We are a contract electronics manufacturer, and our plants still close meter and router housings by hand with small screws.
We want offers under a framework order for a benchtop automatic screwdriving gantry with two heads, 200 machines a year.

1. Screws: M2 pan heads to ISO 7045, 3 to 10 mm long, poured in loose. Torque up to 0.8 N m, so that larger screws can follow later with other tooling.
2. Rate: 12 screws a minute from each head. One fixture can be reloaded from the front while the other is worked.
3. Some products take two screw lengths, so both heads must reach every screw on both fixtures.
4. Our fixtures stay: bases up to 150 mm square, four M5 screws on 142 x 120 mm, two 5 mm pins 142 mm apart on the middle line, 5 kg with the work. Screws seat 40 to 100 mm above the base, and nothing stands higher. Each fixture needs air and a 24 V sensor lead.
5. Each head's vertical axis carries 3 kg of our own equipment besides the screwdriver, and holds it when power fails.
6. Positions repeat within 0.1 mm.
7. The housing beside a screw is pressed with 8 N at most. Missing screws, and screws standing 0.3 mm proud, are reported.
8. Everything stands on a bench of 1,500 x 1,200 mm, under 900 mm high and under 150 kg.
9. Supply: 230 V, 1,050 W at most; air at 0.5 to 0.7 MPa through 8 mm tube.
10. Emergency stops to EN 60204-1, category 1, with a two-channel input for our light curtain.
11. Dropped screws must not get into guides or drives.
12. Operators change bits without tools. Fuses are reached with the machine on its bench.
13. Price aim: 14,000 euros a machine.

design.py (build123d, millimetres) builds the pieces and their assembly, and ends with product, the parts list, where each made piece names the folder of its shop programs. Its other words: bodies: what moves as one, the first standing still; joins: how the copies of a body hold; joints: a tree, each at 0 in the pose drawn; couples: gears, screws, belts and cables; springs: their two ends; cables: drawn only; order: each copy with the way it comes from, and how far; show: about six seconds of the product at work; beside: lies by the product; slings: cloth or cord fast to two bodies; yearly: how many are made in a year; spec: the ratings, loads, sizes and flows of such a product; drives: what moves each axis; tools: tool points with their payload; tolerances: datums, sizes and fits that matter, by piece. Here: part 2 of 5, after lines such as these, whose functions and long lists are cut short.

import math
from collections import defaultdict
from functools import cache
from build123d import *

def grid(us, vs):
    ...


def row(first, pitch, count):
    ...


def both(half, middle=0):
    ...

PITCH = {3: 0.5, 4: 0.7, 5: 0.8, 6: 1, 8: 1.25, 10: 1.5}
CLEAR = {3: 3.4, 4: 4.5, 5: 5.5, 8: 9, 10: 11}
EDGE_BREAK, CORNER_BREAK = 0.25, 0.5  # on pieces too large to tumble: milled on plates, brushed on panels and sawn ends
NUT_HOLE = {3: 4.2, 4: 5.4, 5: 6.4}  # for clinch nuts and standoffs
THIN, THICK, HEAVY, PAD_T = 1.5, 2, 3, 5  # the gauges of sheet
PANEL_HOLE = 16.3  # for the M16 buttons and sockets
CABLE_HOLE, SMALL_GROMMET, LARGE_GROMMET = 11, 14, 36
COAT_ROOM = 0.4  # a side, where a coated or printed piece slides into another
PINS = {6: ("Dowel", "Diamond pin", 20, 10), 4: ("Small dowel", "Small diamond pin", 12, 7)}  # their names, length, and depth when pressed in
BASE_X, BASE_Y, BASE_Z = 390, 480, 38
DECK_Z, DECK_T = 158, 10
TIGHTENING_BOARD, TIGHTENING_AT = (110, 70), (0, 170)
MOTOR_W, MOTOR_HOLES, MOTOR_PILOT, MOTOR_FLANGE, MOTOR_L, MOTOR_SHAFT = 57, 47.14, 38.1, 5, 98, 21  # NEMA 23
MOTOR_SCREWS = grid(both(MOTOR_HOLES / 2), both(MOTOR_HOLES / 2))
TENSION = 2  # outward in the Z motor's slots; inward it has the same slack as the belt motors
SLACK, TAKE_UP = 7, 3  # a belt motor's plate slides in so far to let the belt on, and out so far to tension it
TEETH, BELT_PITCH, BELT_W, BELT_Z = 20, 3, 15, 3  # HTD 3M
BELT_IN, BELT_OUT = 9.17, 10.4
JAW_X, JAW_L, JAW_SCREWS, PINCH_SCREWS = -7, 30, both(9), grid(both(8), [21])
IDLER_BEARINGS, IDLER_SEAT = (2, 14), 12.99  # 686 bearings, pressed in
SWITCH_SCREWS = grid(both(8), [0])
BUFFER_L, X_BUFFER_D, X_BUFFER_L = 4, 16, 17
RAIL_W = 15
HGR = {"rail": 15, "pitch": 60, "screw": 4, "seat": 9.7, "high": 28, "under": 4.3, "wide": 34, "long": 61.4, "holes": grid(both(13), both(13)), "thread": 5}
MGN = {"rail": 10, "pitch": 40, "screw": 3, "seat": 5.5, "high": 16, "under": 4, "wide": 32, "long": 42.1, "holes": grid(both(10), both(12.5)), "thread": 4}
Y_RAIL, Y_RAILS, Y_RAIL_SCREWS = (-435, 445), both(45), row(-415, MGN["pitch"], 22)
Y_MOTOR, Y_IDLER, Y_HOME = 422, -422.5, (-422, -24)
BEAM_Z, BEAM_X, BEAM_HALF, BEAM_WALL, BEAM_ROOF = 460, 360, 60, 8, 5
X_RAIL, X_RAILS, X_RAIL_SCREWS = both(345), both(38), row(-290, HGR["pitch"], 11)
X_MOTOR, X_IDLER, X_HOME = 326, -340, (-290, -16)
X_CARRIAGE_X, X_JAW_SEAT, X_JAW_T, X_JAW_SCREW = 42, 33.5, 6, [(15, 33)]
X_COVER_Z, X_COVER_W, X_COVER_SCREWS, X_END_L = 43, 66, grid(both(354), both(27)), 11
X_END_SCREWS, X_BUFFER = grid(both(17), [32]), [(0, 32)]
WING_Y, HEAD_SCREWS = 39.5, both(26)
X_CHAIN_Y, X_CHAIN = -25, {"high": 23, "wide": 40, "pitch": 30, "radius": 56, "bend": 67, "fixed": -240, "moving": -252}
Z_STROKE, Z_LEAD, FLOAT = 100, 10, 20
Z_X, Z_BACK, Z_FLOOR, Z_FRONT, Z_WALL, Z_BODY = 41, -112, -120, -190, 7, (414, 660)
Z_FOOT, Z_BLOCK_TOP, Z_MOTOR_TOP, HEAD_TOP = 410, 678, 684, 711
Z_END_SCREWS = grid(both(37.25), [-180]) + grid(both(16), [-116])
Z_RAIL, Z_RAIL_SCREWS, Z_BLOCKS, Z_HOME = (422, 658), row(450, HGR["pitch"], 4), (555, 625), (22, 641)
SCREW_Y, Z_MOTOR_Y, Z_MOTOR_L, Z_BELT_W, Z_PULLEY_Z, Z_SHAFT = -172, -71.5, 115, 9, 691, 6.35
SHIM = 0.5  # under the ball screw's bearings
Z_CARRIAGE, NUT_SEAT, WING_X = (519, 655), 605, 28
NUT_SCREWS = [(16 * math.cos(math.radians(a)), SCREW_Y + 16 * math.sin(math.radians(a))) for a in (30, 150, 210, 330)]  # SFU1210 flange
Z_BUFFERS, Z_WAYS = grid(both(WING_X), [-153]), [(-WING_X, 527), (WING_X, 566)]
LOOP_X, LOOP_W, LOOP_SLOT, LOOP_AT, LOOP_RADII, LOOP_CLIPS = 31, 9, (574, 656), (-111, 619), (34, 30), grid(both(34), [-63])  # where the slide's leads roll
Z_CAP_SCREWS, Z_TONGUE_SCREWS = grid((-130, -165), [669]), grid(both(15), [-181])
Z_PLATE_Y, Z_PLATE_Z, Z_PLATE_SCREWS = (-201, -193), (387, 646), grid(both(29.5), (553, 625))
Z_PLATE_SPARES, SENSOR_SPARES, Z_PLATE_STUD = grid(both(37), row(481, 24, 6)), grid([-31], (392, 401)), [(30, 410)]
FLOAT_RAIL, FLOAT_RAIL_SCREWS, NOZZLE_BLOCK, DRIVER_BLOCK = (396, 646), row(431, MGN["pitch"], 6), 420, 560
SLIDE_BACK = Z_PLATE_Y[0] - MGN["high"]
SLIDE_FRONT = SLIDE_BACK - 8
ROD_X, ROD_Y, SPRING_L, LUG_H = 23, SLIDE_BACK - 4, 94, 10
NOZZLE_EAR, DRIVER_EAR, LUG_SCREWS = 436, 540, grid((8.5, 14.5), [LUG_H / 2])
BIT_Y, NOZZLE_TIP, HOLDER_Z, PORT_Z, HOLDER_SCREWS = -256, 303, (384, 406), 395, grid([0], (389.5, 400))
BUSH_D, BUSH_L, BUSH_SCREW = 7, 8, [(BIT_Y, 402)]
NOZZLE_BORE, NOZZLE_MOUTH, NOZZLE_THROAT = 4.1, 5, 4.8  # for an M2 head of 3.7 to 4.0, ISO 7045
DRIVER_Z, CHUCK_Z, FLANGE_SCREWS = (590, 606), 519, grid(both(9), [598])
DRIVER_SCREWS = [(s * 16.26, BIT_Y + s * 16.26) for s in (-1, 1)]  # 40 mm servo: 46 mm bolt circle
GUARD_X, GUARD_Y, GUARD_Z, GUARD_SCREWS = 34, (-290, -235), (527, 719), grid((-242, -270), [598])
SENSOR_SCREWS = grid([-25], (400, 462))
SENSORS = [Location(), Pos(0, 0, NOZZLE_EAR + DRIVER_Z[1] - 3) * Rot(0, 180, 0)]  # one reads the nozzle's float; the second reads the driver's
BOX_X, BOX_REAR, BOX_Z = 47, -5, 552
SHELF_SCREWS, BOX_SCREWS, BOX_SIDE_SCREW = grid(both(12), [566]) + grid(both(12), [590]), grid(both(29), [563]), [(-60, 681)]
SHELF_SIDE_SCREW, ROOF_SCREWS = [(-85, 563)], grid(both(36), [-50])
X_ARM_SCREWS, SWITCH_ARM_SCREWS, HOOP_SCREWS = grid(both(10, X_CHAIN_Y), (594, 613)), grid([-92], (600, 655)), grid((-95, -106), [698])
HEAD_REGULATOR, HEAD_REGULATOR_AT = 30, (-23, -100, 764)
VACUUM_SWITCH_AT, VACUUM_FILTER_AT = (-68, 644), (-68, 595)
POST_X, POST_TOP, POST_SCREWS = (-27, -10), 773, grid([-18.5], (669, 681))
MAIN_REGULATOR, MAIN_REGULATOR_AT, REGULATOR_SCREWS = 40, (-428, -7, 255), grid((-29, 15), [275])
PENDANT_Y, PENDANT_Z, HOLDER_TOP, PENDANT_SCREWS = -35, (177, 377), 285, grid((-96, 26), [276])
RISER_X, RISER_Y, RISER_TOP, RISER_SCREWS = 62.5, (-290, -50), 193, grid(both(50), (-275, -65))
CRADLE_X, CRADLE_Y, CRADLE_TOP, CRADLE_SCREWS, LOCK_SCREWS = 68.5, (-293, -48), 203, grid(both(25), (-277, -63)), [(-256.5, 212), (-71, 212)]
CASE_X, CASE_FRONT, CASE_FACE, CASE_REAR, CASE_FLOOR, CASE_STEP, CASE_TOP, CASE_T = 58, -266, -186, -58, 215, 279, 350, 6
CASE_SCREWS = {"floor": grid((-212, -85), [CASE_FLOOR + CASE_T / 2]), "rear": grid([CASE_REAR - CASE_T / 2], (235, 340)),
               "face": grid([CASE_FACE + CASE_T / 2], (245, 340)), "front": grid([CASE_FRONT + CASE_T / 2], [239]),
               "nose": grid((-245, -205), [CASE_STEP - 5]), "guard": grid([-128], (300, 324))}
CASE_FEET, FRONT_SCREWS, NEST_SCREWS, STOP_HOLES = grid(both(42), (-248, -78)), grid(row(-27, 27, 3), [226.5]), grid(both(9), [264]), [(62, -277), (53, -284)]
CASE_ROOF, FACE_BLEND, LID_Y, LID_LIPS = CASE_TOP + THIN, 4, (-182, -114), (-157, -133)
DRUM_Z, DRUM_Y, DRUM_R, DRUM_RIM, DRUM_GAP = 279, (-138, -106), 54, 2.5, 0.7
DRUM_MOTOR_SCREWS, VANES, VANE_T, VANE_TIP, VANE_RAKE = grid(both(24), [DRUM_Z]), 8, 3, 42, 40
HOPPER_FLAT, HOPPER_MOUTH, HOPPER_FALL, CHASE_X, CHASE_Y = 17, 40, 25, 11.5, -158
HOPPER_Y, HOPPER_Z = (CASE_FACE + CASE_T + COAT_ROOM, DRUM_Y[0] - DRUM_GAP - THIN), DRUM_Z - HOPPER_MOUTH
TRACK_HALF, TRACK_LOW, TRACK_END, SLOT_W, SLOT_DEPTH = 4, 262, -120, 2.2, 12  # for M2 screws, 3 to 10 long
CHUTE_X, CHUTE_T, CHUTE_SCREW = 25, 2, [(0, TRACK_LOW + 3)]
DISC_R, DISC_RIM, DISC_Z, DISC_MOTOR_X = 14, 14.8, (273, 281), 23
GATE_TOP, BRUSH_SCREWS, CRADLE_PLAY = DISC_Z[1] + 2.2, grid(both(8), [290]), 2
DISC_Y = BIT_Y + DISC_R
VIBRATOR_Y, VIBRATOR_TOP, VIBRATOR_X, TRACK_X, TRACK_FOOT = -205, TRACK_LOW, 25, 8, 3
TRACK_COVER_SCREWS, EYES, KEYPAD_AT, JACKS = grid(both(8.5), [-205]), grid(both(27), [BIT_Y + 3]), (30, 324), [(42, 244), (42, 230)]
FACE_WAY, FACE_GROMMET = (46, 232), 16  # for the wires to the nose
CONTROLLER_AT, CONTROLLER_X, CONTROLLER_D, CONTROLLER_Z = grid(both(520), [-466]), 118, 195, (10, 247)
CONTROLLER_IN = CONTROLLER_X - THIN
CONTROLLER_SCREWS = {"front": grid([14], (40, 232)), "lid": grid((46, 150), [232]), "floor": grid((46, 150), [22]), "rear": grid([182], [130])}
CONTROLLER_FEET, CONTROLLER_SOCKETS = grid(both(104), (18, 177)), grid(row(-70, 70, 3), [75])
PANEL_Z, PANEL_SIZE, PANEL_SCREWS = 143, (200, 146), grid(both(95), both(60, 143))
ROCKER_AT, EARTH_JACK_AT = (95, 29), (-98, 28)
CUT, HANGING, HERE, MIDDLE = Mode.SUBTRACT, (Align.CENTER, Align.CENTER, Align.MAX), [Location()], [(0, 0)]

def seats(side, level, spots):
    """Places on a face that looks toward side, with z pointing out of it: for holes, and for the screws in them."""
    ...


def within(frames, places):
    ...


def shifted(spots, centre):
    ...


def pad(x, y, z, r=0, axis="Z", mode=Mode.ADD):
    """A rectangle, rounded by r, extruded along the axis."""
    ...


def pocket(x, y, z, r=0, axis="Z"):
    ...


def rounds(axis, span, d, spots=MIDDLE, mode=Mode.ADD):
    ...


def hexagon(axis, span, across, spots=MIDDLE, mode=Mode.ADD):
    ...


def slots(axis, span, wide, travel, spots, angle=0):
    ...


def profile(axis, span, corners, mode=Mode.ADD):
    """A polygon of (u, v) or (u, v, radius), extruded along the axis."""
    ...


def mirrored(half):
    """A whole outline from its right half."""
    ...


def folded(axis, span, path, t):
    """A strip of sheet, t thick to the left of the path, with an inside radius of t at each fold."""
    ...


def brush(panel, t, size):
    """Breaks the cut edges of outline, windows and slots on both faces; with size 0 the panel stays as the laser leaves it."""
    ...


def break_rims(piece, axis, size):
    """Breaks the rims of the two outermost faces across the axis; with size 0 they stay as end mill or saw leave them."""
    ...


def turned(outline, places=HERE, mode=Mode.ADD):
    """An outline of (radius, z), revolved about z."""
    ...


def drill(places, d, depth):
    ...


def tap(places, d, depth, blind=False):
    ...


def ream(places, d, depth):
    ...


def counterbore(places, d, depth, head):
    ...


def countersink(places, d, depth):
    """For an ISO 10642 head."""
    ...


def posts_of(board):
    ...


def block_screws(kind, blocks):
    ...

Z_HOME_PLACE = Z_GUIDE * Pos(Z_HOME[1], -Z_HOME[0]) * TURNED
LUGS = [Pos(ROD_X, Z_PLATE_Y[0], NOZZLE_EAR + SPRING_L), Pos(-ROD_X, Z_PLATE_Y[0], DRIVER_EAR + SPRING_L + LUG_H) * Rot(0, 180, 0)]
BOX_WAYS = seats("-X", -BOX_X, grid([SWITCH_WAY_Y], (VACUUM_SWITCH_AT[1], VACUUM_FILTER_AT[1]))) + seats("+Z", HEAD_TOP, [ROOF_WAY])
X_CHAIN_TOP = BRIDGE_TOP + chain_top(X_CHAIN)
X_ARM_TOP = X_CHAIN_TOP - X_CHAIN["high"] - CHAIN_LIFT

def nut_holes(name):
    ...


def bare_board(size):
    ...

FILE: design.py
@cache
def make_x_end_block():
    with BuildPart() as block:
        inner = BEAM_X - X_END_L
        pad((inner, BEAM_X), both(X_COVER_W / 2), (20, X_COVER_Z))
        counterbore(seats("-X", inner, X_END_SCREWS), 4, X_END_L, 5)
        drill(seats("-X", inner, X_BUFFER), X_BUFFER_D + 3, X_END_L)  # the buffer stands through it, on the upright, with room to bulge
        tap(seats("+Z", X_COVER_Z, [spot for spot in X_COVER_SCREWS if spot[0] > 0]), 3, 6, blind=True)
    return block.part


X_COVER_SECTION = mirrored([(19, 3, 1), (22, 0, 1), (X_COVER_W / 2, 0, 0.5), (X_COVER_W / 2, 2, 0.5), (22.8, 2, 1), (19.8, 5, 1)])


@cache
def make_x_cover(edge=EDGE_BREAK):
    with BuildPart() as cover:
        profile("X", both(BEAM_X - 0.5), X_COVER_SECTION)
        break_rims(cover, Axis.X, edge)
        drill(seats("+Z", 2, X_COVER_SCREWS), CLEAR[3], 2)
    return cover.part


WING_TOP, HEAD_DOWELS = -Z_BACK - BEAM_HALF, grid([0], both(WING_Y))


@cache
def make_x_carriage():
    with BuildPart() as carriage:
        under, back = HGR["high"], HGR["high"] + 10
        pad(both(X_CARRIAGE_X), both(57.5), (under, back))
        for y in both(WING_Y):
            pad(both(Z_X), both(5, y), (back, WING_TOP))
        counterbore(seats("+Z", back, block_screws(HGR, grid([0], X_RAILS))), 4, 10, 4.4)
        pocket((X_JAW_SEAT, X_CARRIAGE_X + 9), both(8.5, X_JAW_SCREW[0][0]), (under, back), 3.5)
        tap(seats("+X", X_JAW_SEAT, X_JAW_SCREW), 4, 8, blind=True)
        tap(seats("+Z", WING_TOP, grid(HEAD_SCREWS, both(WING_Y))), 5, 12, blind=True)
        ream(seats("+Z", WING_TOP, HEAD_DOWELS), 4, 8)
    return carriage.part


# ---------------------------------------------------------------- Z axis

HEAD_SEATS = seats("-Y", Z_FLOOR, grid(HEAD_SCREWS, both(WING_Y, BEAM_Z)))
Z_BODY_SECTION = mirrored([(Z_X, Z_BACK, 1), (Z_X, Z_FRONT, 3), (Z_X - Z_WALL, Z_FRONT, 1), (Z_X - Z_WALL, Z_FLOOR, 2)])


def z_body_section(stock=0):
    """The extrusion, along z: a channel that is open to the front. It is extruded with stock on the rail's seat."""
    profile("Z", Z_BODY, Z_BODY_SECTION)
    if stock:
        pad(both(RAIL_W / 2 + 0.5), (Z_FLOOR - stock, Z_FLOOR), Z_BODY)


@cache
def make_z_body():
    with BuildPart() as body:
        floor = Z_BACK - Z_FLOOR
        z_body_section()
        drill(HEAD_SEATS, CLEAR[5], floor)
        tap(seats("-Y", Z_FLOOR, grid([0], Z_RAIL_SCREWS) + SHELF_SCREWS), 4, floor)
        tap(within([Z_HOME_PLACE], seats("+Z", 0, SWITCH_SCREWS)), 3, floor)
        ream(seats("+Y", Z_BACK, shifted(HEAD_DOWELS, (0, BEAM_Z))), 4, floor)
        slots("Y", (Z_FLOOR - 3, Z_BACK), LOOP_W, LOOP_SLOT[1] - LOOP_SLOT[0] - LOOP_W, grid(both(LOOP_X), [sum(LOOP_SLOT) / 2]), 90)
        tap(seats("+Z", Z_BODY[1], Z_END_SCREWS) + seats("-Z", Z_BODY[0], Z_END_SCREWS), 4, 12, blind=True)
    return body.part


@cache
def make_z_foot():
    with BuildPart() as foot:
        pad(both(Z_X), (Z_FRONT + 3, Z_BACK), (Z_FOOT, Z_BODY[0]), 3)
        pad(both(20), (Z_FRONT + 3, SCREW_Y + 13), (Z_BODY[0], 421), 4)
        drill(seats("+Z", 421, [(0, SCREW_Y)]), 13, 11)
        ream(seats("+Z", 421, [(0, SCREW_Y)]), 16, 5.3)  # 688 bearing, free to float
        drill(seats("-Z", Z_FOOT, Z_END_SCREWS), CLEAR[4], 4)
        tap(seats("-Z", Z_FOOT, Z_BUFFERS), 4, 4)
        tap(seats("-Z", Z_FOOT, Z_TONGUE_SCREWS), 3, 11)
    return foot.part


@cache
def make_z_bearing_block():
    with BuildPart() as block:
        high = Z_BLOCK_TOP - Z_BODY[1]
        pad(both(Z_X), (Z_FRONT, Z_BACK), (Z_BODY[1], Z_BLOCK_TOP), 3)
        drill(seats("+Z", Z_BLOCK_TOP, [(0, SCREW_Y)]), 18, high)
        ream(seats("+Z", Z_BLOCK_TOP, [(0, SCREW_Y)]), 22, 14 + SHIM)  # two 708 bearings
        drill(seats("+Z", Z_BLOCK_TOP, Z_END_SCREWS), CLEAR[4], high)
        tap(seats("-Z", Z_BODY[1], Z_BUFFERS), 4, 8, blind=True)
        pocket(both(WING_X - 2), (Z_FRONT - 9, Z_FRONT + THIN), (Z_BODY[1], Z_BLOCK_TOP), 3.5)  # for the strip
        tap(seats("-Y", Z_FRONT + THIN, POST_SCREWS[:1]), 3, 6, blind=True)
        for face, x in (("-X", -Z_X), ("+X", Z_X)):
            tap(seats(face, x, Z_CAP_SCREWS), 3, 6, blind=True)
    return block.part


@cache
def make_z_motor_plate():
    with BuildPart() as plate:
        through, side = (Z_BLOCK_TOP, Z_MOTOR_TOP), BOX_X - THIN
        profile("Z", through, mirrored([(Z_X, Z_FRONT, 3), (Z_X, Z_BACK + 8, 4), (side, Z_BACK + 12.5, 2), (side, Z_MOTOR_Y + 33, 3)]))
        rounds("Z", through, 18, [(0, SCREW_Y)], CUT)
        rounds("Z", through, CLEAR[4], Z_END_SCREWS, CUT)
        middle = (0, Z_MOTOR_Y + (TENSION - SLACK) / 2)
        slots("Z", through, MOTOR_PILOT + 0.2, SLACK + TENSION, [middle], 90)
        slots("Z", through, CLEAR[4], SLACK + TENSION, shifted(MOTOR_SCREWS, middle), 90)
        for face, x in (("-X", -side), ("+X", side)):
            tap(seats(face, x, BOX_SIDE_SCREW), 3, 6, blind=True)
        tap(seats("-Y", Z_FRONT, POST_SCREWS[1:]), 3, 7.5, blind=True)
    return plate.part


@cache
def make_z_carriage():
    with BuildPart() as carriage:
        back, front = Z_FLOOR - HGR["high"], Z_PLATE_Y[1]
        floor, inside = back - 8, WING_X - 5
        profile("Z", Z_CARRIAGE, mirrored([(WING_X + 5, back), (WING_X + 5, front), (inside, front), (inside, floor)]))
        pad(both(inside), (Z_FRONT + 3, floor), (NUT_SEAT - 35, NUT_SEAT + 5))
        for z in ((Z_CARRIAGE[0] - 9, NUT_SEAT - 30), (NUT_SEAT, Z_CARRIAGE[1] + 9)):
            pocket(both(inside), (front, floor), z, 4.5, "Y")
        ream(seats("+Z", NUT_SEAT, [(0, SCREW_Y)]), 24, 30)
        tap(seats("+Z", NUT_SEAT, NUT_SCREWS), 4, 8, blind=True)
        counterbore(seats("-Y", floor, [(y, z) for z, y in block_screws(HGR, grid(Z_BLOCKS, [0]))]), 4, 8, 4.4)
        tap(seats("-Y", front, Z_PLATE_SCREWS), 4, 10, blind=True)
        for x, z in Z_WAYS:
            pocket((math.copysign(19, x), 2 * x), (front, back), (z - 3, z + 19), 5.5, "Y")
    return carriage.part


@cache
def make_z_cover():
    """Caps the belt; with the slide lowered it comes off forward."""
    with BuildPart() as cover:
        x, front = Z_X + THIN, Z_FRONT - THIN
        folded("Z", (Z_BODY[1] + 1, HEAD_TOP - 2 * THIN - 0.5), [(-x, Z_BACK - 0.5), (-x, front), (x, front), (x, Z_BACK - 0.5)], THIN)
        folded("X", both(Z_X - THIN - 0.5), [(Z_BACK - 0.5, HEAD_TOP), (front, HEAD_TOP), (front, Z_BLOCK_TOP)], THIN)
        drill(seats("+X", x, Z_CAP_SCREWS), CLEAR[3], 2 * x)
        drill(seats("-Y", front, POST_SCREWS), CLEAR[3], THIN)
    return cover.part


@cache
def make_z_strip(edge=EDGE_BREAK):
    """Runs between the carriage's cheeks and closes the body."""
    with BuildPart() as strip:
        low = Z_FOOT - THIN
        folded("X", both(WING_X - 6), [(Z_FRONT, Z_BLOCK_TOP - 1), (Z_FRONT, low), (Z_FRONT + 16, low)], THIN)
        drill(seats("-Z", low, Z_TONGUE_SCREWS) + seats("-Y", Z_FRONT, POST_SCREWS[:1]), CLEAR[3], THIN)
        brush(strip, THIN, edge)
    return strip.part


@cache
def make_hose_post():
    with BuildPart() as post:
        back = Z_FRONT - THIN
        profile("X", POST_X, [(back - 8, 663), (back, 663), (back, POST_TOP - 10, 4), (-124, POST_TOP - 10), (-124, POST_TOP), (back - 8, POST_TOP)])
        drill(seats("-Y", back - 8, POST_SCREWS), CLEAR[3], 8)
    return post.part


@cache
def make_head_shelf():
    with BuildPart() as shelf:
        rear, side, rim = BOX_REAR - THIN, BOX_X - THIN, BOX_Z + 18
        folded("X", both(Z_X), [(Z_BACK, 598), (Z_BACK, BOX_Z), (rear, BOX_Z), (rear, rim)], THICK)
        folded("Y", (-100, -45), [(-side, rim), (-side, BOX_Z), (side, BOX_Z), (side, rim)], THICK)
        for way in (-1, 1):
            pocket((way * (LOOP_X - 8), way * BOX_X), (Z_BACK, Z_BACK + THICK), LOOP_SLOT, 4, "Y")
        drill(seats("-Y", Z_BACK, SHELF_SCREWS), CLEAR[4], THICK)
        nut_holes("Head shelf")
    return shelf.part


def head_side(side):
    x, top = side * BOX_X, HEAD_TOP - THIN
    folded("Y", (Z_BACK, BOX_REAR - 4), [(x, BOX_Z), (x, top), (x - side * 18, top)][::side], THIN)
    pad((x - side * THIN, x), (Z_BACK, BOX_REAR - THIN - 0.3), (BOX_Z, top - 4))
    rounds("X", both(THIN, x), CLEAR[3], BOX_SIDE_SCREW + SHELF_SIDE_SCREW, CUT)


@cache
def make_left_head_side():
    with BuildPart() as side:
        head_side(-1)
        drill(BOX_WAYS[:-1], SMALL_GROMMET, THIN)
        nut_holes("Left head side")
    return side.part


@cache
def make_right_head_side():
    """The notch is wider than the chain's inside, so no cable meets its edge."""
    with BuildPart() as side:
        head_side(1)
        pocket((BOX_X - THIN, BOX_X), (X_CHAIN_Y - X_CHAIN["wide"] / 2, BOX_REAR + 9), (X_ARM_TOP + 1, X_CHAIN_TOP - 0.5), 2, "X")
        nut_holes("Right head side")
    return side.part


@cache
def make_head_cover():
    """Back and roof come off together, and leave motor, valve and terminals open."""
    with BuildPart() as cover:
        folded("X", both(BOX_X), [(BOX_REAR, BOX_Z), (BOX_REAR, HEAD_TOP), (Z_BACK, HEAD_TOP)], THIN)
        drill(seats("+Y", BOX_REAR, BOX_SCREWS) + seats("+Z", HEAD_TOP, ROOF_SCREWS), CLEAR[3], THIN)
        drill(BOX_WAYS[-1:], SMALL_GROMMET, THIN)
    return cover.part


@cache
def make_x_chain_bracket():
    with BuildPart() as bracket:
        folded("Y", both(X_CHAIN["wide"] / 2, X_CHAIN_Y), [(BOX_X + 24, X_ARM_TOP), (BOX_X, X_ARM_TOP), (BOX_X, BOX_Z + 2)], THIN)
        drill(seats("-X", BOX_X, X_ARM_SCREWS), CLEAR[3], THIN)
        nut_holes("X chain bracket")
    return bracket.part


@cache
def make_regulator_hoop():
    with BuildPart() as hoop:
        x, (centre, middle, under) = BOX_X + THICK, HEAD_REGULATOR_AT
        folded("Y", (-150, -78), [(x, 692), (x, under + THICK), (-x, under + THICK), (-x, 692)], THICK)
        pocket((-x, centre + 20), (-150, -122), (692, under + THICK))
        pocket((x - 2 * THICK - 3, x), (-88, -78), (692, under + THICK))
        pocket((BOX_X, x), (-134, -106), (716, 754), 2, "X")
        drill(seats("+X", x, HOOP_SCREWS), CLEAR[3], 2 * x)
        drill(seats("+Z", under + THICK, [(centre, middle)]), 0.9 * HEAD_REGULATOR + 0.5, THICK)
        drill(seats("-X", -x, [(middle, under - 0.85 * HEAD_REGULATOR)]), 16, THICK)
    return hoop.part


SWITCH_BACK_SCREWS = shifted(grid([0], both(10)), VACUUM_SWITCH_AT)


@cache
def make_switch_bracket():
    with BuildPart() as bracket:
        folded("Z", (582, 664), [(-86, Z_BACK), (-BOX_X, Z_BACK), (-BOX_X, -84)], THIN)
        drill(seats("+X", -BOX_X, SWITCH_ARM_SCREWS), CLEAR[3], THIN)
        drill(seats("-Y", Z_BACK, SWITCH_BACK_SCREWS), CLEAR[3], THIN)
        drill(seats("-Y", Z_BACK, [VACUUM_SWITCH_AT]), CABLE_HOLE, THIN)
        drill(seats("-Y", Z_BACK, [VACUUM_FILTER_AT]), PANEL_HOLE, THIN)
    return bracket.part


# ---------------------------------------------------------------- floating driver and nozzle

@cache
def make_z_plate():
    with BuildPart() as plate:
        front, thick = Z_PLATE_Y[0], Z_PLATE_Y[1] - Z_PLATE_Y[0]
        pad(both(Z_X + 0.5), Z_PLATE_Y, Z_PLATE_Z, 1, "Y")
        counterbore(seats("-Y", front, Z_PLATE_SCREWS), 4, thick, 4.4)
        tap(seats("-Y", front, Z_PLATE_SPARES + Z_PLATE_STUD), 4, thick)
        tap(seats("-Y", front, grid([0], FLOAT_RAIL_SCREWS) + SENSOR_SPARES) + within(SENSORS, seats("-Y", front, SENSOR_SCREWS)) + within(LUGS, seats("-Y", 0, LUG_SCREWS)), 3, thick)
        drill(seats("-Y", front, Z_WAYS), CABLE_HOLE, thick)
    return plate.part


def float_screws(block):
    return seats("-Y", SLIDE_FRONT, [(x, z) for z, x in block_screws(MGN, [(block, 0)])])


@cache
def make_nozzle_slide():
    with BuildPart() as slide:
        low, top = HOLDER_Z[0], NOZZLE_EAR
        profile("Y", (SLIDE_FRONT, SLIDE_BACK), [(-17, low), (17, low), (17, top - 20, 3), (40, top - 20), (40, top), (-31, top), (-31, top - 10), (-17, top - 10, 3)])
        counterbore(float_screws(NOZZLE_BLOCK), 3, 8, 3.5)
        countersink(seats("+Y", SLIDE_BACK, HOLDER_SCREWS), 3, 8)
        tap(seats("-Y", SLIDE_FRONT, grid((29, 36), [top - 10])), 3, 8)
        tap(seats("+Z", top, [(ROD_X, ROD_Y)]), 4, 9, blind=True)
    return slide.part


@cache
def make_nozzle_holder():
    """The vacuum chamber: the bit's bush above, the nozzle below, the port at the side."""
    with BuildPart() as holder:
        profile("Z", HOLDER_Z, mirrored([(9, BIT_Y - 9, 5), (9, SLIDE_FRONT)]))
        drill(seats("-Z", HOLDER_Z[0], [(0, BIT_Y)]), 8, 7)
        drill(seats("-Z", HOLDER_Z[0], [(0, BIT_Y)]), 6.75, HOLDER_Z[1] - HOLDER_Z[0] - BUSH_L)
        ream(seats("+Z", HOLDER_Z[1], [(0, BIT_Y)]), BUSH_D, BUSH_L)
        tap(seats("+X", 9, BUSH_SCREW), 3, 9)
        tap(seats("-X", -9, [(BIT_Y, PORT_Z)]), 5, 4)
        drill(seats("-X", -9, [(BIT_Y, PORT_Z)]), 5 - PITCH[5], 8)
        tap(seats("+Y", SLIDE_FRONT, HOLDER_SCREWS), 3, 9, blind=True)
    return holder.part


@cache
def make_bit_bush():
    """Bored for the bit's shank, so that the whole bit pulls out through it."""
    with BuildPart() as bush:
        r = BUSH_D / 2 - 0.01
        turned([(2.03, -BUSH_L), (r, -BUSH_L), (r, -0.4), (r - 0.4, 0), (2.03, 0)])
    return bush.part


@cache
def make_nozzle():
    """A 60 degree mouth leads the screw's head in. The collar is knurled: the nozzle unscrews by hand when the bit is changed."""
    with BuildPart() as nozzle:
        tip, bore, mouth, throat = NOZZLE_TIP - HOLDER_Z[0], NOZZLE_BORE / 2, NOZZLE_MOUTH / 2, NOZZLE_THROAT / 2
        turned([(bore, tip + (mouth - bore) / math.tan(math.radians(30))), (mouth, tip), (2.8, tip), (3.6, -8), (7.5, -6), (7.5, 0), (3.2, 0), (3.2, 2), (4, 2), (4, 5.4), (3.4, 6),
                (throat, 6), (throat, -31), (bore, -31 - (throat - bore) * math.tan(math.radians(20)))])
    return nozzle.part


@cache
def make_driver_slide():
    """The lower ear takes the spring's rod; the upper one runs past the depth sensor."""
    with BuildPart() as slide:
        low, top = DRIVER_EAR - 10, DRIVER_Z[1]
        profile("Y", (SLIDE_FRONT, SLIDE_BACK), [(-29, low), (17, low), (17, top - 10, 3), (31, top - 10), (31, top), (-17, top), (-17, DRIVER_EAR, 1.5), (-29, DRIVER_EAR)])
        counterbore(float_screws(DRIVER_BLOCK), 3, 8, 3.5)
        countersink(seats("+Y", SLIDE_BACK, FLANGE_SCREWS), 4, 8)
        tap(seats("-Z", low, [(-ROD_X, ROD_Y)]), 4, 10)
    return slide.part


@cache
def make_driver_flange():
    with BuildPart() as flange:
        side, high = GUARD_X - THIN, DRIVER_Z[1] - DRIVER_Z[0]
        profile("Z", DRIVER_Z, mirrored([(side, BIT_Y - 24, 3), (side, SLIDE_FRONT - 10), (17, SLIDE_FRONT)]))
        ream(seats("+Z", DRIVER_Z[1], [(0, BIT_Y)]), 30, high)  # pilot of a 40 mm servo
        tap(seats("+Z", DRIVER_Z[1], DRIVER_SCREWS), 4, high)
        tap(seats("+Y", SLIDE_FRONT, FLANGE_SCREWS), 4, 9.5, blind=True)
        for face, x in (("-X", -side), ("+X", side)):
            tap(seats(face, x, GUARD_SCREWS), 3, 6, blind=True)
    return flange.part


@cache
def make_driver_cover():
    with BuildPart() as cover:
        folded("Z", GUARD_Z, [(-GUARD_X, GUARD_Y[1]), (-GUARD_X, GUARD_Y[0]), (GUARD_X, GUARD_Y[0]), (GUARD_X, GUARD_Y[1])], THIN)
        drill(seats("+X", GUARD_X, GUARD_SCREWS), CLEAR[3], 2 * GUARD_X)
    return cover.part


@cache
def make_spring_lug():
    with BuildPart() as lug:
        reach = ROD_Y - Z_PLATE_Y[0]
        profile("Z", (0, LUG_H), [(-5, 0), (-5, reach - 6, 2), (5, reach - 6, 2), (5, -6), (18.5, -6), (18.5, 0)])
        drill(seats("+Z", LUG_H, [(0, reach)]), 4.8, LUG_H)
        drill(seats("-Y", -6, LUG_SCREWS), CLEAR[3], 6)
    return lug.part


ROD_TOP = SPRING_L + LUG_H + 8


@cache
def make_spring_rod():
    """Its step is the float's upper stop; the nut on its end is the lower one."""
    with BuildPart() as rod:
        step = SPRING_L - FLOAT
        turned([(0, -7), (1.6, -7), (2, -6.6), (2, -1.6), (1.5, -1.6), (1.5, 0), (3, 0), (3, step), (2, step), (2, ROD_TOP - 0.4), (1.6, ROD_TOP), (0, ROD_TOP)])
    return rod.part


SPRINGS = {"Nozzle spring": {"wire": 0.6, "outer": 8.4, "active_coils": 36, "free_length": 124},
           "Driver spring": {"wire": 1.0, "outer": 8.8, "active_coils": 32, "free_length": 112}}


def coil(name):
    with BuildPart() as spring:
        rounds("Z", (0, SPRING_L), SPRINGS[name]["outer"])
        rounds("Z", (0, SPRING_L), SPRINGS[name]["outer"] - 2 * SPRINGS[name]["wire"], mode=CUT)
    return spring.part


@cache
def make_nozzle_spring():
    return coil("Nozzle spring")


@cache
def make_driver_spring():
    return coil("Driver spring")


# ---------------------------------------------------------------- on the uprights

@cache
def make_regulator_bracket():
    with BuildPart() as bracket:
        x, y, under = MAIN_REGULATOR_AT
        folded("Y", both(31, y), [(x - 28, under), (-BASE_X, under), (-BASE_X, under + 30)], THICK)
        drill(seats("+Z", under + THICK, [(x, y)]), 0.9 * MAIN_REGULATOR + 0.5, THICK)
        drill(seats("+X", -BASE_X, REGULATOR_SCREWS), CLEAR[4], THICK)
    return bracket.part


@cache
def make_pendant_holder():
    with BuildPart() as holder:
        near, far, out = PENDANT_Y - 50, PENDANT_Y + 50, BASE_X + 45
        folded("Z", (HOLDER_TOP - 18, HOLDER_TOP), [(BASE_X + THICK, near - 19), (BASE_X + THICK, near), (out, near), (out, far), (BASE_X + THICK, far), (BASE_X + THICK, far + 19)], THICK)
        drill(seats("-X", BASE_X, PENDANT_SCREWS), CLEAR[4], THICK)
    return holder.part


# ---------------------------------------------------------------- presenters

@cache
def make_riser():
    with BuildPart() as riser:
        high = RISER_TOP - DECK_Z
        pad(both(RISER_X), RISER_Y, (DECK_Z, RISER_TOP), 2)
        pocket(both(RISER_X - 8), (RISER_Y[0] + 26, RISER_Y[1] - 26), (DECK_Z, RISER_TOP), 12)
        counterbore(seats("+Z", RISER_TOP, RISER_SCREWS), 5, high, 18)
        tap(seats("+Z", RISER_TOP, CRADLE_SCREWS), 4, 9, blind=True)
    return riser.part


@cache
def make_cradle():
    """The presenter slides between four corner stops until its nest lies on the bit's line, and two set screws lock it."""
    with BuildPart() as cradle:
        stops = (CRADLE_TOP, CRADLE_TOP + 16)
        pad(both(CRADLE_X), CRADLE_Y, (RISER_TOP, stops[1]))
        pocket(both(CASE_X + THICK + COAT_ROOM, COAT_ROOM), (CASE_FRONT - CRADLE_PLAY, CASE_REAR + CRADLE_PLAY), stops, 4)
        pocket(both(45), CRADLE_Y, stops)
        pocket(both(CRADLE_X), (CASE_FRONT + 14, CASE_REAR - 20), stops)
        rounds("Z", stops, 9, grid(both(CASE_X - 0.5), (CASE_FRONT - CRADLE_PLAY + 2.8, CASE_REAR + CRADLE_PLAY - 2.8)), CUT)
        pocket(both(30), (CASE_FRONT + 26, CASE_REAR - 28), (RISER_TOP, CRADLE_TOP), 8)
        tap(seats("+Z", stops[1], mirrored(STOP_HOLES)), 3, 6, blind=True)
        countersink(seats("+Z", CRADLE_TOP, CRADLE_SCREWS), 4, CRADLE_TOP - RISER_TOP)
        tap(seats("+X", CRADLE_X, LOCK_SCREWS), 4, 10)
    return cradle.part


def side_taps(name):
    tap(seats("-X", -CASE_X, CASE_SCREWS[name]) + seats("+X", CASE_X, CASE_SCREWS[name]), 3, 6, blind=True)


@cache
def make_presenter_side():
    with BuildPart() as side:
        low = CRADLE_TOP + 2
        profile("X", (0, THICK), [(CASE_FRONT, low, 1), (CASE_REAR, low, 1), (CASE_REAR, CASE_ROOF, 3), (CASE_FACE, CASE_ROOF, 5), (CASE_FACE, CASE_STEP, 1), (CASE_FRONT, CASE_STEP, 1)])
        drill(seats("+X", THICK, [spot for spots in CASE_SCREWS.values() for spot in spots]), CLEAR[3], THICK)
    return side.part


VIBRATOR_SCREWS = grid(both(VIBRATOR_X), [VIBRATOR_Y])
TRACK_SCREWS = grid(both(TRACK_X), [VIBRATOR_Y])
DISC_MOTOR_SCREWS = grid(both(DISC_MOTOR_X), [DISC_Y])
CASE_BED = CASE_FLOOR + CASE_T


@cache
def make_presenter_floor():
    with BuildPart() as floor:
        pad(both(CASE_X), (CASE_FRONT + CASE_T, CASE_REAR), (CASE_FLOOR, CASE_BED))
        pad(both(33), (CASE_FRONT + CASE_T, CASE_FRONT + CASE_T + 8), (CASE_BED, CASE_FLOOR + 15))
        tap(seats("+Z", CASE_BED, CASE_FEET), 4, CASE_T)
        tap(seats("+Z", CASE_BED, VIBRATOR_SCREWS), 3, CASE_T)
        tap(seats("-Y", CASE_FRONT + CASE_T, FRONT_SCREWS), 3, 8)
        side_taps("floor")
    return floor.part


@cache
def make_presenter_rear():
    with BuildPart() as wall:
        pad(both(CASE_X), (CASE_REAR - CASE_T, CASE_REAR), (CASE_BED, CASE_TOP))
        tap(seats("+Y", CASE_REAR, JACKS), 8, CASE_T)
        tap(seats("+Y", CASE_REAR, DRUM_MOTOR_SCREWS), 3, CASE_T)
        side_taps("rear")
    return wall.part


@cache
def make_presenter_face():
    with BuildPart() as wall:
        through = (CASE_FACE, CASE_FACE + CASE_T)
        profile("X", both(CASE_X), [(through[0], CASE_BED), (through[1], CASE_BED), (through[1], CASE_ROOF), (through[0], CASE_ROOF, FACE_BLEND)])
        pocket(both(TRACK_HALF + 1), through, (TRACK_LOW - 1.5, GATE_TOP), 2.5, "Y")  # lets only hanging screws pass
        tap(seats("-Y", CASE_FACE, BRUSH_SCREWS), 3, CASE_T)
        pocket(both(17, KEYPAD_AT[0]), through, both(12, KEYPAD_AT[1]), 4, "Y")
        rounds("Y", through, FACE_GROMMET, [FACE_WAY], CUT)
        side_taps("face")
    return wall.part


@cache
def make_presenter_front():
    with BuildPart() as wall:
        pad(both(CASE_X), (CASE_FRONT, CASE_FRONT + CASE_T), (CASE_FLOOR, CASE_STEP - 10))
        countersink(seats("-Y", CASE_FRONT, FRONT_SCREWS), 3, CASE_T)
        tap(seats("-Y", CASE_FRONT, NEST_SCREWS), 3, CASE_T)
        side_taps("front")
    return wall.part

@cache
def make_presenter_nose():
    with BuildPart() as nose:
        through = (CASE_STEP - 10, CASE_STEP)
        pad(both(CASE_X), (CASE_FRONT, CASE_FACE), through)
        rounds("Z", through, 2 * (DISC_RIM + 0.4), [(0, DISC_Y)], CUT)
        pocket(both(4.5), (DISC_Y, CASE_FACE), through)
        tap(seats("+Z", CASE_STEP, DISC_MOTOR_SCREWS + TRACK_COVER_SCREWS + EYES), 3, 10)
        drill(seats("+Z", CASE_STEP, [(x * 1.5, y + 12) for x, y in EYES]), 6.5, 10)
        side_taps("nose")
    return nose.part


@cache
def make_nest_plate():
    with BuildPart() as plate:
        pad(both(14.5), (CASE_FRONT - THIN, CASE_FRONT), (CASE_STEP - 29, CASE_STEP + 1), 1, "Y")
        drill(seats("+Y", CASE_FRONT, [spot for z in row(-9, 9, 3) for spot in shifted(NEST_SCREWS, (0, z))]), CLEAR[3], THIN)
    return plate.part


@cache
def make_presenter_lid():
    """Lifted off by its tab for filling; its lips drop between the case's sides."""
    with BuildPart() as lid:
        x, front, top = CASE_X - COAT_ROOM, LID_Y[0], CASE_ROOF + THIN
        pad(both(x), LID_Y, (CASE_ROOF, top), 1)
        for side in (-1, 1):
            pocket((side * (x - 2 * THIN - 1), side * x), (LID_LIPS[0] - THIN, LID_LIPS[1] + THIN), (CASE_ROOF, top))
        pocket(both(12 + THIN), (front, front + 2 * THIN + 1), (CASE_ROOF, top))
        folded("Y", LID_LIPS, [(x, top - 10), (x, top), (-x, top), (-x, top - 10)], THIN)
        folded("X", both(12), [(front, top + 10), (front, CASE_ROOF), (front + 10, CASE_ROOF)], THIN)
    return lid.part


@cache
def make_drum_guard():
    """The hopper's back wall, with the mouth to the drum. Its roof is the case's top, and shuts drum and motor off from screws and fingers."""
    with BuildPart() as guard:
        x, wall, low, flanges = CASE_X - COAT_ROOM, (HOPPER_Y[1], HOPPER_Y[1] + THIN), DRUM_Z - DRUM_R - 2, (293, 331)
        folded("X", both(x), [(wall[1], low), (wall[1], DRUM_Z + DRUM_R + 4), (LID_Y[1] - 5, CASE_TOP), (CASE_REAR, CASE_TOP)], THIN)
        for side in (-1, 1):
            profile("Y", wall, [(side * 23, low), (side * x, low), (side * x, low + x - 23)][::side], CUT)  # the wires pass here
            pocket((side * (CASE_X - 2 * THIN - 0.5), side * x), wall, (flanges[0] - THIN, flanges[1] + THIN))
        folded("Z", flanges, [(-CASE_X, wall[0] + 20), (-CASE_X, wall[0]), (CASE_X, wall[0]), (CASE_X, wall[0] + 20)], THIN)
        rounds("Y", wall, 2 * HOPPER_MOUTH, [(0, DRUM_Z)], CUT)
        profile("Y", wall, mirrored([(HOPPER_FLAT, HOPPER_Z - 0.5, 3), (HOPPER_MOUTH, HOPPER_Z - 0.5 + HOPPER_MOUTH - HOPPER_FLAT, 3), (HOPPER_MOUTH, DRUM_Z)]), CUT)
        nut_holes("Drum guard")
    return guard.part


@cache
def make_hopper():
    """The bin's floor: a trough between flanks of 45 degrees that falls to the guard's mouth, notched round the wires' chase."""
    fall, x = math.radians(HOPPER_FALL), CASE_X - COAT_ROOM - 1
    uphill, lean, rise = Vector(0, -math.cos(fall), math.sin(fall)), THIN * math.sin(fall), (x - HOPPER_FLAT) * math.cos(fall)
    front, back, notch = HOPPER_Y[0] + lean, HOPPER_Y[1], CHASE_Y + lean
    with BuildPart(mode=Mode.PRIVATE) as plan:
        profile("Z", (CASE_BED, CASE_TOP), [(-CASE_X, back), (-CASE_X, front), (CHASE_X, front), (CHASE_X, notch), (CASE_X, notch), (CASE_X, back)])
    with BuildLine(Plane((0, back, HOPPER_Z), x_dir=(1, 0, 0), z_dir=uphill)) as section:
        FilletPolyline((-x, rise), (-HOPPER_FLAT, 0), (HOPPER_FLAT, 0), (x, rise), radius=THIN)
    with BuildPart() as hopper:
        for face in (Shell.extrude(section.wire(), 80 * uphill) & plan.part).faces():
            thicken(face, -math.copysign(THIN, face.normal_at().Z))
    return hopper.part


@cache
def make_wire_chase():
    """Boxes in the keypad's back, and takes its wires down past the hopper."""
    with BuildPart() as chase:
        x, front, low, bend = CASE_X - COAT_ROOM, HOPPER_Y[0], HOPPER_Z + 4, 2 * THIN + 0.5
        folded("Z", (low, CASE_ROOF - bend), [(x, CHASE_Y), (CHASE_X, CHASE_Y), (CHASE_X, front)], THIN)
        pad((CHASE_X, CHASE_X + THIN), (front, CHASE_Y - bend), (low, CASE_ROOF))
        folded("X", (CHASE_X + bend, x), [(CHASE_Y, low), (CHASE_Y, CASE_ROOF), (front, CASE_ROOF)], THIN)
        pad((CHASE_X + THIN + 0.5, x), (front, CHASE_Y - bend), (CASE_TOP, CASE_ROOF))
    return chase.part


@cache
def make_scoop_drum():
    """It turns anticlockwise, seen from the front. Its raked vanes hold the screws until they are over the chute."""
    with BuildPart() as drum:
        deep, inside = DRUM_Y[1] - DRUM_Y[0], DRUM_R - DRUM_RIM
        rounds("Z", (0, deep), 2 * DRUM_R)
        rounds("Z", (-10, 0), 22)
        with BuildSketch(Plane.XY.offset(5)) as room:
            Circle(inside)
            with PolarLocations(VANE_TIP + VANE_T / 2, VANES), Locations(Rot(0, 0, -VANE_RAKE) * Pos(10, 0)):
                SlotCenterToCenter(20, VANE_T, mode=CUT)
            fillet([corner for corner in room.vertices() if math.hypot(corner.X, corner.Y) > inside - 0.1], 3.5)
        extrude(amount=deep, mode=CUT)
        ream(seats("-Z", -10, MIDDLE), 6, 15)
        tap(seats("+X", 11, [(0, -5)]), 4, 11)
    return drum.part


@cache
def make_chute():
    """Sits on the track's end inside the drum and shakes with it; its wings lead what the vanes drop to the slot."""
    with BuildPart() as chute:
        top, lip, skirt = DISC_Z[1], 2.6, TRACK_HALF + CHUTE_T
        tip = top + 1 + CHUTE_X - lip
        outside = [(skirt, top + 2), (CHUTE_X + 1.2, tip - 1.2), (CHUTE_X, tip)]
        wing = [(lip, top + 1), (lip, top), (TRACK_HALF + 0.25, top), (TRACK_HALF + 0.25, top - 8), (skirt, top - 8), *outside]
        for side in (-1, 1):
            profile("Y", (DRUM_Y[0] - DRUM_GAP, TRACK_END), [(side * x, z) for x, z in wing][::side])
        profile("Y", (TRACK_END, TRACK_END + CHUTE_T), mirrored([(skirt, TRACK_LOW - 1), *outside]))
        drill(seats("+Y", TRACK_END + CHUTE_T, CHUTE_SCREW), CLEAR[3], CHUTE_T)
    return chute.part


@cache
def make_track():
    """The screws hang by their heads in its sawn slot."""
    with BuildPart() as track:
        span = (DISC_Y + DISC_RIM + 0.5, TRACK_END)
        pad(both(TRACK_HALF), span, (TRACK_LOW, DISC_Z[1]))
        pad(both(12), both(14, VIBRATOR_Y), (VIBRATOR_TOP, VIBRATOR_TOP + TRACK_FOOT))
        pocket(both(SLOT_W / 2), span, (DISC_Z[1] - SLOT_DEPTH, DISC_Z[1]))
        drill(seats("+Z", VIBRATOR_TOP + TRACK_FOOT, TRACK_SCREWS), CLEAR[3], TRACK_FOOT)
        tap(seats("+Y", TRACK_END, CHUTE_SCREW), 3, 7.5, blind=True)
    return track.part


@cache
def make_track_cover():
    with BuildPart() as cover:
        span = (DISC_Y + DISC_R + 5, CASE_FACE)
        pad(both(13), span, (CASE_STEP, CASE_STEP + 15))
        pocket(both(4.5), span, (CASE_STEP, GATE_TOP + 0.3))
        counterbore(seats("+Z", CASE_STEP + 15, TRACK_COVER_SCREWS), 3, 15, 10)
    return cover.part


@cache
def make_escapement_disc():
    """Each notch takes one screw off the track and turns it under the nozzle."""
    with BuildPart() as disc:
        rounds("Z", DISC_Z, 2 * DISC_RIM)
        for angle, spots in ((0, grid(both(DISC_R + 1), [0])), (90, grid([0], both(DISC_R + 1)))):
            slots("Z", DISC_Z, 2.2, 2, spots, angle)
        ream(seats("-Z", DISC_Z[0], MIDDLE), 5, DISC_Z[1] - DISC_Z[0])
        tap([Rot(0, 0, 45) * seat for seat in seats("+X", DISC_RIM, [(0, sum(DISC_Z) / 2)])], 3, DISC_RIM)
    return disc.part


# ---------------------------------------------------------------- controllers

CONTROLLER_BOARD = Location(Plane((TIGHTENING_AT[0], CONTROLLER_D, TIGHTENING_AT[1]), x_dir=(1, 0, 0), z_dir=(0, -1, 0)))


@cache
def make_controller_front(edge=EDGE_BREAK):
    with BuildPart() as front:
        x, skin = CONTROLLER_IN, (1, 1 + THIN)
        folded("Z", (CONTROLLER_Z[0], CONTROLLER_Z[1] - THIN - 0.5), [(-x, 24), (-x, 1), (x, 1), (x, 24)], THIN)
        pocket(both(PANEL_SIZE[0] / 2 - 10), skin, both(PANEL_SIZE[1] / 2 - 7, PANEL_Z), 2, "Y")
        pocket(both(6.4, ROCKER_AT[0]), skin, both(9.55, ROCKER_AT[1]))
        drill(seats("-Y", 1, PANEL_SCREWS), CLEAR[3], THIN)
        drill(seats("-Y", 1, [EARTH_JACK_AT]), 8.2, THIN)
        nut_holes("Controller front")
        brush(front, THIN, edge)
    return front.part


@cache
def make_controller_chassis(edge=EDGE_BREAK):
    with BuildPart() as chassis:
        x, low, top = CONTROLLER_IN, CONTROLLER_Z[0], CONTROLLER_Z[1] - THIN - 0.5
        folded("X", both(x - 2 * THIN - 0.5), [(1 + 2 * THIN, low), (CONTROLLER_D, low), (CONTROLLER_D, top)], THIN)
        folded("Y", (27, 168), [(-x, low + 19), (-x, low), (x, low), (x, low + 19)], THIN)
        folded("Z", (low + 8, top), [(x, CONTROLLER_D - 21), (x, CONTROLLER_D), (-x, CONTROLLER_D), (-x, CONTROLLER_D - 21)], THIN)
        nut_holes("Controller chassis")
        drill(seats("+Y", CONTROLLER_D, CONTROLLER_SOCKETS), PANEL_HOLE, THIN)
        drill(seats("+Y", CONTROLLER_D, shifted(posts_of(TIGHTENING_BOARD), TIGHTENING_AT)), NUT_HOLE[3], THIN)
        slots("Y", (CONTROLLER_D - THIN, CONTROLLER_D), 4, 16, grid(row(-36, 9, 9), (36, 224)), 90)
        brush(chassis, THIN, edge)
    return chassis.part


@cache
def make_controller_lid(edge=EDGE_BREAK):
    with BuildPart() as lid:
        x, top = CONTROLLER_IN, CONTROLLER_Z[1]
        pad(both(x), (0, CONTROLLER_D), (top - THIN, top))
        for side in (-1, 1):
            pocket((side * (x - 2 * THIN - 1), side * x), (25.5, 169.5), (top - THIN, top))
        folded("Y", (27, 168), [(x, top - 22), (x, top), (-x, top), (-x, top - 22)], THIN)
        nut_holes("Controller lid")
        brush(lid, THIN, edge)
    return lid.part


@cache
def make_controller_side(edge=EDGE_BREAK):
    with BuildPart() as side:
        pad((0, THIN), (0, CONTROLLER_D), CONTROLLER_Z, 1, "X")
        drill(seats("+X", THIN, [spot for spots in CONTROLLER_SCREWS.values() for spot in spots]), CLEAR[3], THIN)
        brush(side, THIN, edge)
    return side.part


@cache
def make_tightening_board():
    return bare_board(TIGHTENING_BOARD)


# ---------------------------------------------------------------- standard parts

KEY = {3: 2.5, 4: 3, 5: 4, 8: 6}


def shank(d, length):
    return [(0, -length), (0.4 * d, -length), (d / 2, 0.1 * d - length)]


@cache
def make_cap_screw(d, length):
    with BuildPart() as screw:
        r = {3: 2.75, 4: 3.5, 5: 4.25, 8: 6.5}[d]
        turned(shank(d, length) + [(d / 2, 0), (r, 0), (r, 0.9 * d), (0.9 * r, d), (0, d)])
        hexagon("Z", (0.45 * d, d), KEY[d], mode=CUT)
    return screw.part


@cache
def make_button_screw(d, length):
    with BuildPart() as screw:
        r, high = 0.95 * d, 0.55 * d
        turned(shank(d, length) + [(d / 2, 0), (r, 0), (r, 0.15 * high), (0.8 * r, 0.6 * high), (0.45 * r, high), (0, high)])
        hexagon("Z", (0.3 * high, high), KEY[d] * 0.8, mode=CUT)
    return screw.part


@cache
def make_flat_screw(d, length):
    with BuildPart() as screw:
        turned(shank(d, length) + [(d / 2, -0.62 * d), (1.12 * d, 0), (0, 0)])
        hexagon("Z", (-0.4 * d, 0), KEY[d] * 0.8, mode=CUT)
    return screw.part


@cache
def make_set_screw(d, length):
    with BuildPart() as screw:
        turned(shank(d, length) + [(d / 2, 0), (0, 0)])
        hexagon("Z", (-d / 2, 0), d / 2, mode=CUT)
    return screw.part


@cache
def make_nut(d, across, high):
    with BuildPart() as nut:
        hexagon("Z", (0, high), across)
        rounds("Z", (0, high), d, mode=CUT)
    return nut.part


@cache
def make_stop_nut():
    with BuildPart() as nut:
        hexagon("Z", (0, 3.2), 7)
        rounds("Z", (3.2, 5), 6.4)
        rounds("Z", (0, 5), 4, mode=CUT)
    return nut.part


@cache
def make_ring(bore, outside, high):
    with BuildPart() as ring:
        rounds("Z", (0, high), outside)
        rounds("Z", (0, high), bore, mode=CUT)
    return ring.part


@cache
def make_clinch_nut(d):
    with BuildPart() as nut:
        r, high = {3: (3.15, 1.5), 4: (3.95, 2), 5: (4.35, 2)}[d]
        turned([(d / 2, -0.9), (NUT_HOLE[d] / 2, -0.9), (NUT_HOLE[d] / 2, 0), (r, 0), (r, high), (d / 2, high)])
    return nut.part


@cache
def make_dowel(d):
    with BuildPart() as dowel:
        length = PINS[d][2]
        turned([(0, 0), (0.4 * d, 0), (d / 2, 0.1 * d), (d / 2, length - 0.1 * d), (0.4 * d, length), (0, length)])
    return dowel.part


@cache
def make_diamond_pin(d):
    """Its free end bears on two lands only, so that it clocks a piece without fighting the round dowel."""
    with BuildPart() as pin:
        length, buried = PINS[d][2:]
        add(make_dowel(d))
        rounds("Z", (1, buried), d + 0.02)  # the shank, a press fit
        for side in (-1, 1):
            profile("Z", (buried, length), [(d * u, d * side * v) for u, v in ((-0.55, 0.1), (0, 0.42), (0.55, 0.1), (0.55, 0.7), (-0.55, 0.7))], CUT)
    return pin.part


@cache
def make_clip():
    with BuildPart() as clip:
        rounds("Z", (0, 0.7), 11)
        rounds("Z", (0, 0.7), 5, mode=CUT)
        profile("Z", (0, 0.7), [(0, -2.1), (6, -2.1), (6, 2.1), (0, 2.1)], CUT)
    return clip.part


@cache
def make_grommet(hole, sheet):
    with BuildPart() as grommet:
        r = hole / 2
        turned([(r - 1.5, 1.2), (r + 1, 1.2), (r + 1, 0), (r, 0), (r, -sheet), (r + 1, -sheet), (r + 0.4, -sheet - 1.2), (r - 1.5, -sheet - 1.2)])
    return grommet.part


@cache
def make_cable_seal(hole, wall, lead):
    """A split rubber plug that closes a hole round two leads, and grips them."""
    with BuildPart() as seal:
        turned([(0, 1.2), (hole / 2 + 1, 1.2), (hole / 2 + 1, 0), (hole / 2, 0), (hole / 2, -wall), (0, -wall)])
        slots("Z", (-wall, 1.2), lead, 3.7, MIDDLE)
    return seal.part


@cache
def make_cable_clip():
    with BuildPart() as clip:
        pad(both(7.5), both(3), (0, 7.5))
        pocket(both(4.5), both(3), (0, 6))
    return clip.part


@cache
def make_glide():
    with BuildPart() as glide:
        pad(both(8), both(5), (0, 1), 2)
    return glide.part


@cache
def make_earth_lug():
    with BuildPart() as lug:
        rounds("Z", (0, 0.8), 8.5)
        pad((0, 9), both(2.5), (0, 0.8))
        rounds("X", (7, 16), 5, [(0, 2.5)])
        rounds("Z", (0, 0.8), 4.3, mode=CUT)
    return lug.part


# ---------------------------------------------------------------- bought motion parts

def rail_section(kind, span, play=0, mode=Mode.ADD):
    side, top = RAIL_W / 2 + play, kind["rail"] + play
    profile("X", span, mirrored([(side, 0), (side, top - 5.5), (side - 1.3, top - 4.2), (side - 1.3, top - 3), (side, top - 1.7), (side, top)]), mode)


def rail(kind, span, screws):
    with BuildPart() as guide:
        rail_section(kind, span)
        drill(seats("+Z", kind["rail"], grid(screws, [0])), CLEAR[kind["screw"]], kind["rail"])
        drill(seats("+Z", kind["rail"], grid(screws, [0])), 1.5 * kind["screw"] + 1.5, kind["rail"] - kind["seat"])
    return guide.part


@cache
def make_x_rail():
    return rail(HGR, X_RAIL, X_RAIL_SCREWS)


@cache
def make_y_rail():
    return rail(MGN, Y_RAIL, Y_RAIL_SCREWS)


@cache
def make_z_rail():
    return rail(HGR, Z_RAIL, Z_RAIL_SCREWS)


@cache
def make_float_rail():
    return rail(MGN, FLOAT_RAIL, FLOAT_RAIL_SCREWS)


def guide_block(kind):
    with BuildPart() as block:
        pad(both(kind["long"] / 2), both(kind["wide"] / 2 - 0.5), (kind["under"], kind["high"] - 0.6))
        pad(both(kind["long"] * 0.32), both(kind["wide"] / 2), (kind["under"], kind["high"]))
        rail_section(kind, both(kind["long"]), 0.03, CUT)
        drill(seats("+Z", kind["high"], kind["holes"]), kind["screw"], kind["thread"])
    return block.part


@cache
def make_rail_block():
    return guide_block(HGR)


@cache
def make_miniature_block():
    return guide_block(MGN)


def stepper(length, shaft):
    """The stator with its end shields and the encoder's cap, relieved behind the flange's plain holes; the mounting face is z = 0."""
    with BuildPart() as motor:
        half, relief = MOTOR_W / 2, MOTOR_HOLES / 2 - 4.6
        pad(both(half), both(half), (-length, 0), 4)
        for x, y in grid((-1, 1), (-1, 1)):
            pocket((x * relief, x * MOTOR_W), (y * relief, y * MOTOR_W), (-length, -MOTOR_FLANGE), 4)
        rounds("Z", (0, 1.6), MOTOR_PILOT)
        rounds("Z", (-50, 1.6), shaft + 0.06, mode=CUT)
        rounds("Z", (-44, -14), 30.6, mode=CUT)
        drill(seats("+Z", 0, MOTOR_SCREWS), 5, MOTOR_FLANGE)
    return motor.part


def flat_shaft(d, span, flat_from):
    rounds("Z", span, d)
    pocket((d / 2 - 0.5, d), both(d), (flat_from, span[1]))


def rotor(shaft):
    with BuildPart() as turning:
        flat_shaft(shaft, (-49.95, MOTOR_SHAFT), 4)
        rounds("Z", (-43.95, -14.05), 30)
    return turning.part


@cache
def make_axis_motor():
    return stepper(MOTOR_L, 8)


@cache
def make_axis_rotor():
    return rotor(8)


@cache
def make_z_motor():
    return stepper(Z_MOTOR_L, Z_SHAFT)


@cache
def make_z_rotor():
    return rotor(Z_SHAFT)


HUB_SCREW, ROOT_SCREW = seats("+X", 9, [(0, -2)]), seats("+X", BELT_IN, [(0, BELT_Z + BELT_W / 2)])


def toothed_wheel(belt, bore):
    low, high = BELT_Z - 0.5, BELT_Z + belt + 0.5
    turned([(bore / 2, low - 1), (12, low - 1), (12, low), (BELT_IN, low), (BELT_IN, high), (12, high), (12, high + 1), (bore / 2, high + 1)])
    with BuildSketch(Plane.XY.offset(low)) as grooves, PolarLocations(BELT_IN - 0.3, TEETH):
        Circle(0.95)
    extrude(grooves.sketch, amount=high - low, mode=CUT)


@cache
def make_axis_pulley():
    """It has no hub, so the belt runs close to the motor's bearing; the set screw lies in a groove."""
    with BuildPart() as wheel:
        toothed_wheel(BELT_W, 8)
        drill(ROOT_SCREW, 3, BELT_IN)
    return wheel.part


@cache
def make_idler():
    with BuildPart() as wheel:
        toothed_wheel(BELT_W, 11)
        for side, level, seat in (("-Z", BELT_Z - 1.5, IDLER_BEARINGS[0] + 5), ("+Z", BELT_Z + BELT_W + 1.5, IDLER_BEARINGS[1])):
            ream(seats(side, level, MIDDLE), IDLER_SEAT, abs(seat - level))
    return wheel.part


@cache
def make_z_pulley():
    with BuildPart() as wheel:
        toothed_wheel(Z_BELT_W, Z_SHAFT)
        turned([(Z_SHAFT / 2, -5.5), (9, -5.5), (9, BELT_Z - 1.5), (Z_SHAFT / 2, BELT_Z - 1.5)])
        drill(HUB_SCREW, 4, 9)
    return wheel.part


def belt(first, second, wide):
    with BuildPart() as loop:
        with BuildSketch(Plane.XY.offset(BELT_Z)), Locations(((first + second) / 2, 0)):
            SlotCenterToCenter(abs(second - first), 2 * BELT_OUT)
            SlotCenterToCenter(abs(second - first), 2 * BELT_IN, mode=CUT)
        extrude(amount=wide)
    return loop.part


@cache
def make_x_belt():
    return belt(X_IDLER, X_MOTOR, BELT_W)


@cache
def make_y_belt():
    return belt(Y_IDLER, Y_MOTOR, BELT_W)


@cache
def make_z_belt():
    return belt(SCREW_Y, Z_MOTOR_Y, Z_BELT_W)


@cache
def make_belt_plate():
    """Its heel bears on the jaw, so the screws press its teeth into the belt."""
    with BuildPart() as plate:
        profile("X", both(JAW_L / 2), [(BELT_IN - 3, BELT_Z), (BELT_IN, BELT_Z), (BELT_IN, 23.5), (BELT_OUT, 23.5), (BELT_OUT, 25), (BELT_IN - 3, 25)])
        rounds("Z", (BELT_Z, BELT_Z + BELT_W), 1.9, grid(row(-13.5, BELT_PITCH, 10), [BELT_IN - 0.3]), CUT)
        drill(seats("+Y", BELT_IN, PINCH_SCREWS), CLEAR[3], 3)
    return plate.part


SCREW_BEARINGS, STEADY_Z, LOCK_NUT_L = (Z_BLOCK_TOP - 14, Z_BLOCK_TOP - 7), 416, 6.5


@cache
def make_ball_screw():
    with BuildPart() as screw:
        seat = 8.006 / 2  # k5 for the 688 bearing
        turned([(0, STEADY_Z - 2), (3.6, STEADY_Z - 2), (seat, STEADY_Z - 1), (seat, STEADY_Z + 5), (5, STEADY_Z + 5), (6, STEADY_Z + 6), (6, SCREW_BEARINGS[0]), (4, SCREW_BEARINGS[0]), (4, Z_BLOCK_TOP + 7), (0, Z_BLOCK_TOP + 7)])
        flat_shaft(Z_SHAFT, (Z_BLOCK_TOP + 7, 703), Z_BLOCK_TOP + 8)
    return screw.part


@cache
def make_ball_nut():
    with BuildPart() as nut:
        rounds("Z", (NUT_SEAT, NUT_SEAT + 10), 40, [(0, SCREW_Y)])
        for side in (-1, 1):
            pocket(both(20), (SCREW_Y + side * 15, SCREW_Y + side * 21), (NUT_SEAT, NUT_SEAT + 10))
        rounds("Z", (NUT_SEAT - 30, NUT_SEAT), 23.96, [(0, SCREW_Y)])
        drill(seats("+Z", NUT_SEAT + 10, [(0, SCREW_Y)]), 12.06, 40)
        drill(seats("+Z", NUT_SEAT + 10, NUT_SCREWS), CLEAR[4], 10)
    return nut.part


@cache
def make_lock_nut():
    with BuildPart() as nut:
        rounds("Z", (0, 1), 12)
        hexagon("Z", (1, LOCK_NUT_L), 13)
        rounds("Z", (0, LOCK_NUT_L), 8, mode=CUT)
    return nut.part


@cache
def make_buffer(d, length, stud):
    with BuildPart() as buffer:
        turned([(0, -stud), (2, -stud), (2, 0), (d / 2, 0), (d / 2, length - 1), (d / 2 - 1, length), (0, length)])
    return buffer.part


@cache
def make_home_switch():
    with BuildPart() as switch:
        pad(both(14), both(4), (0, 10), 1)
        drill(seats("+Z", 10, SWITCH_SCREWS), CLEAR[3], 10)
    return switch.part
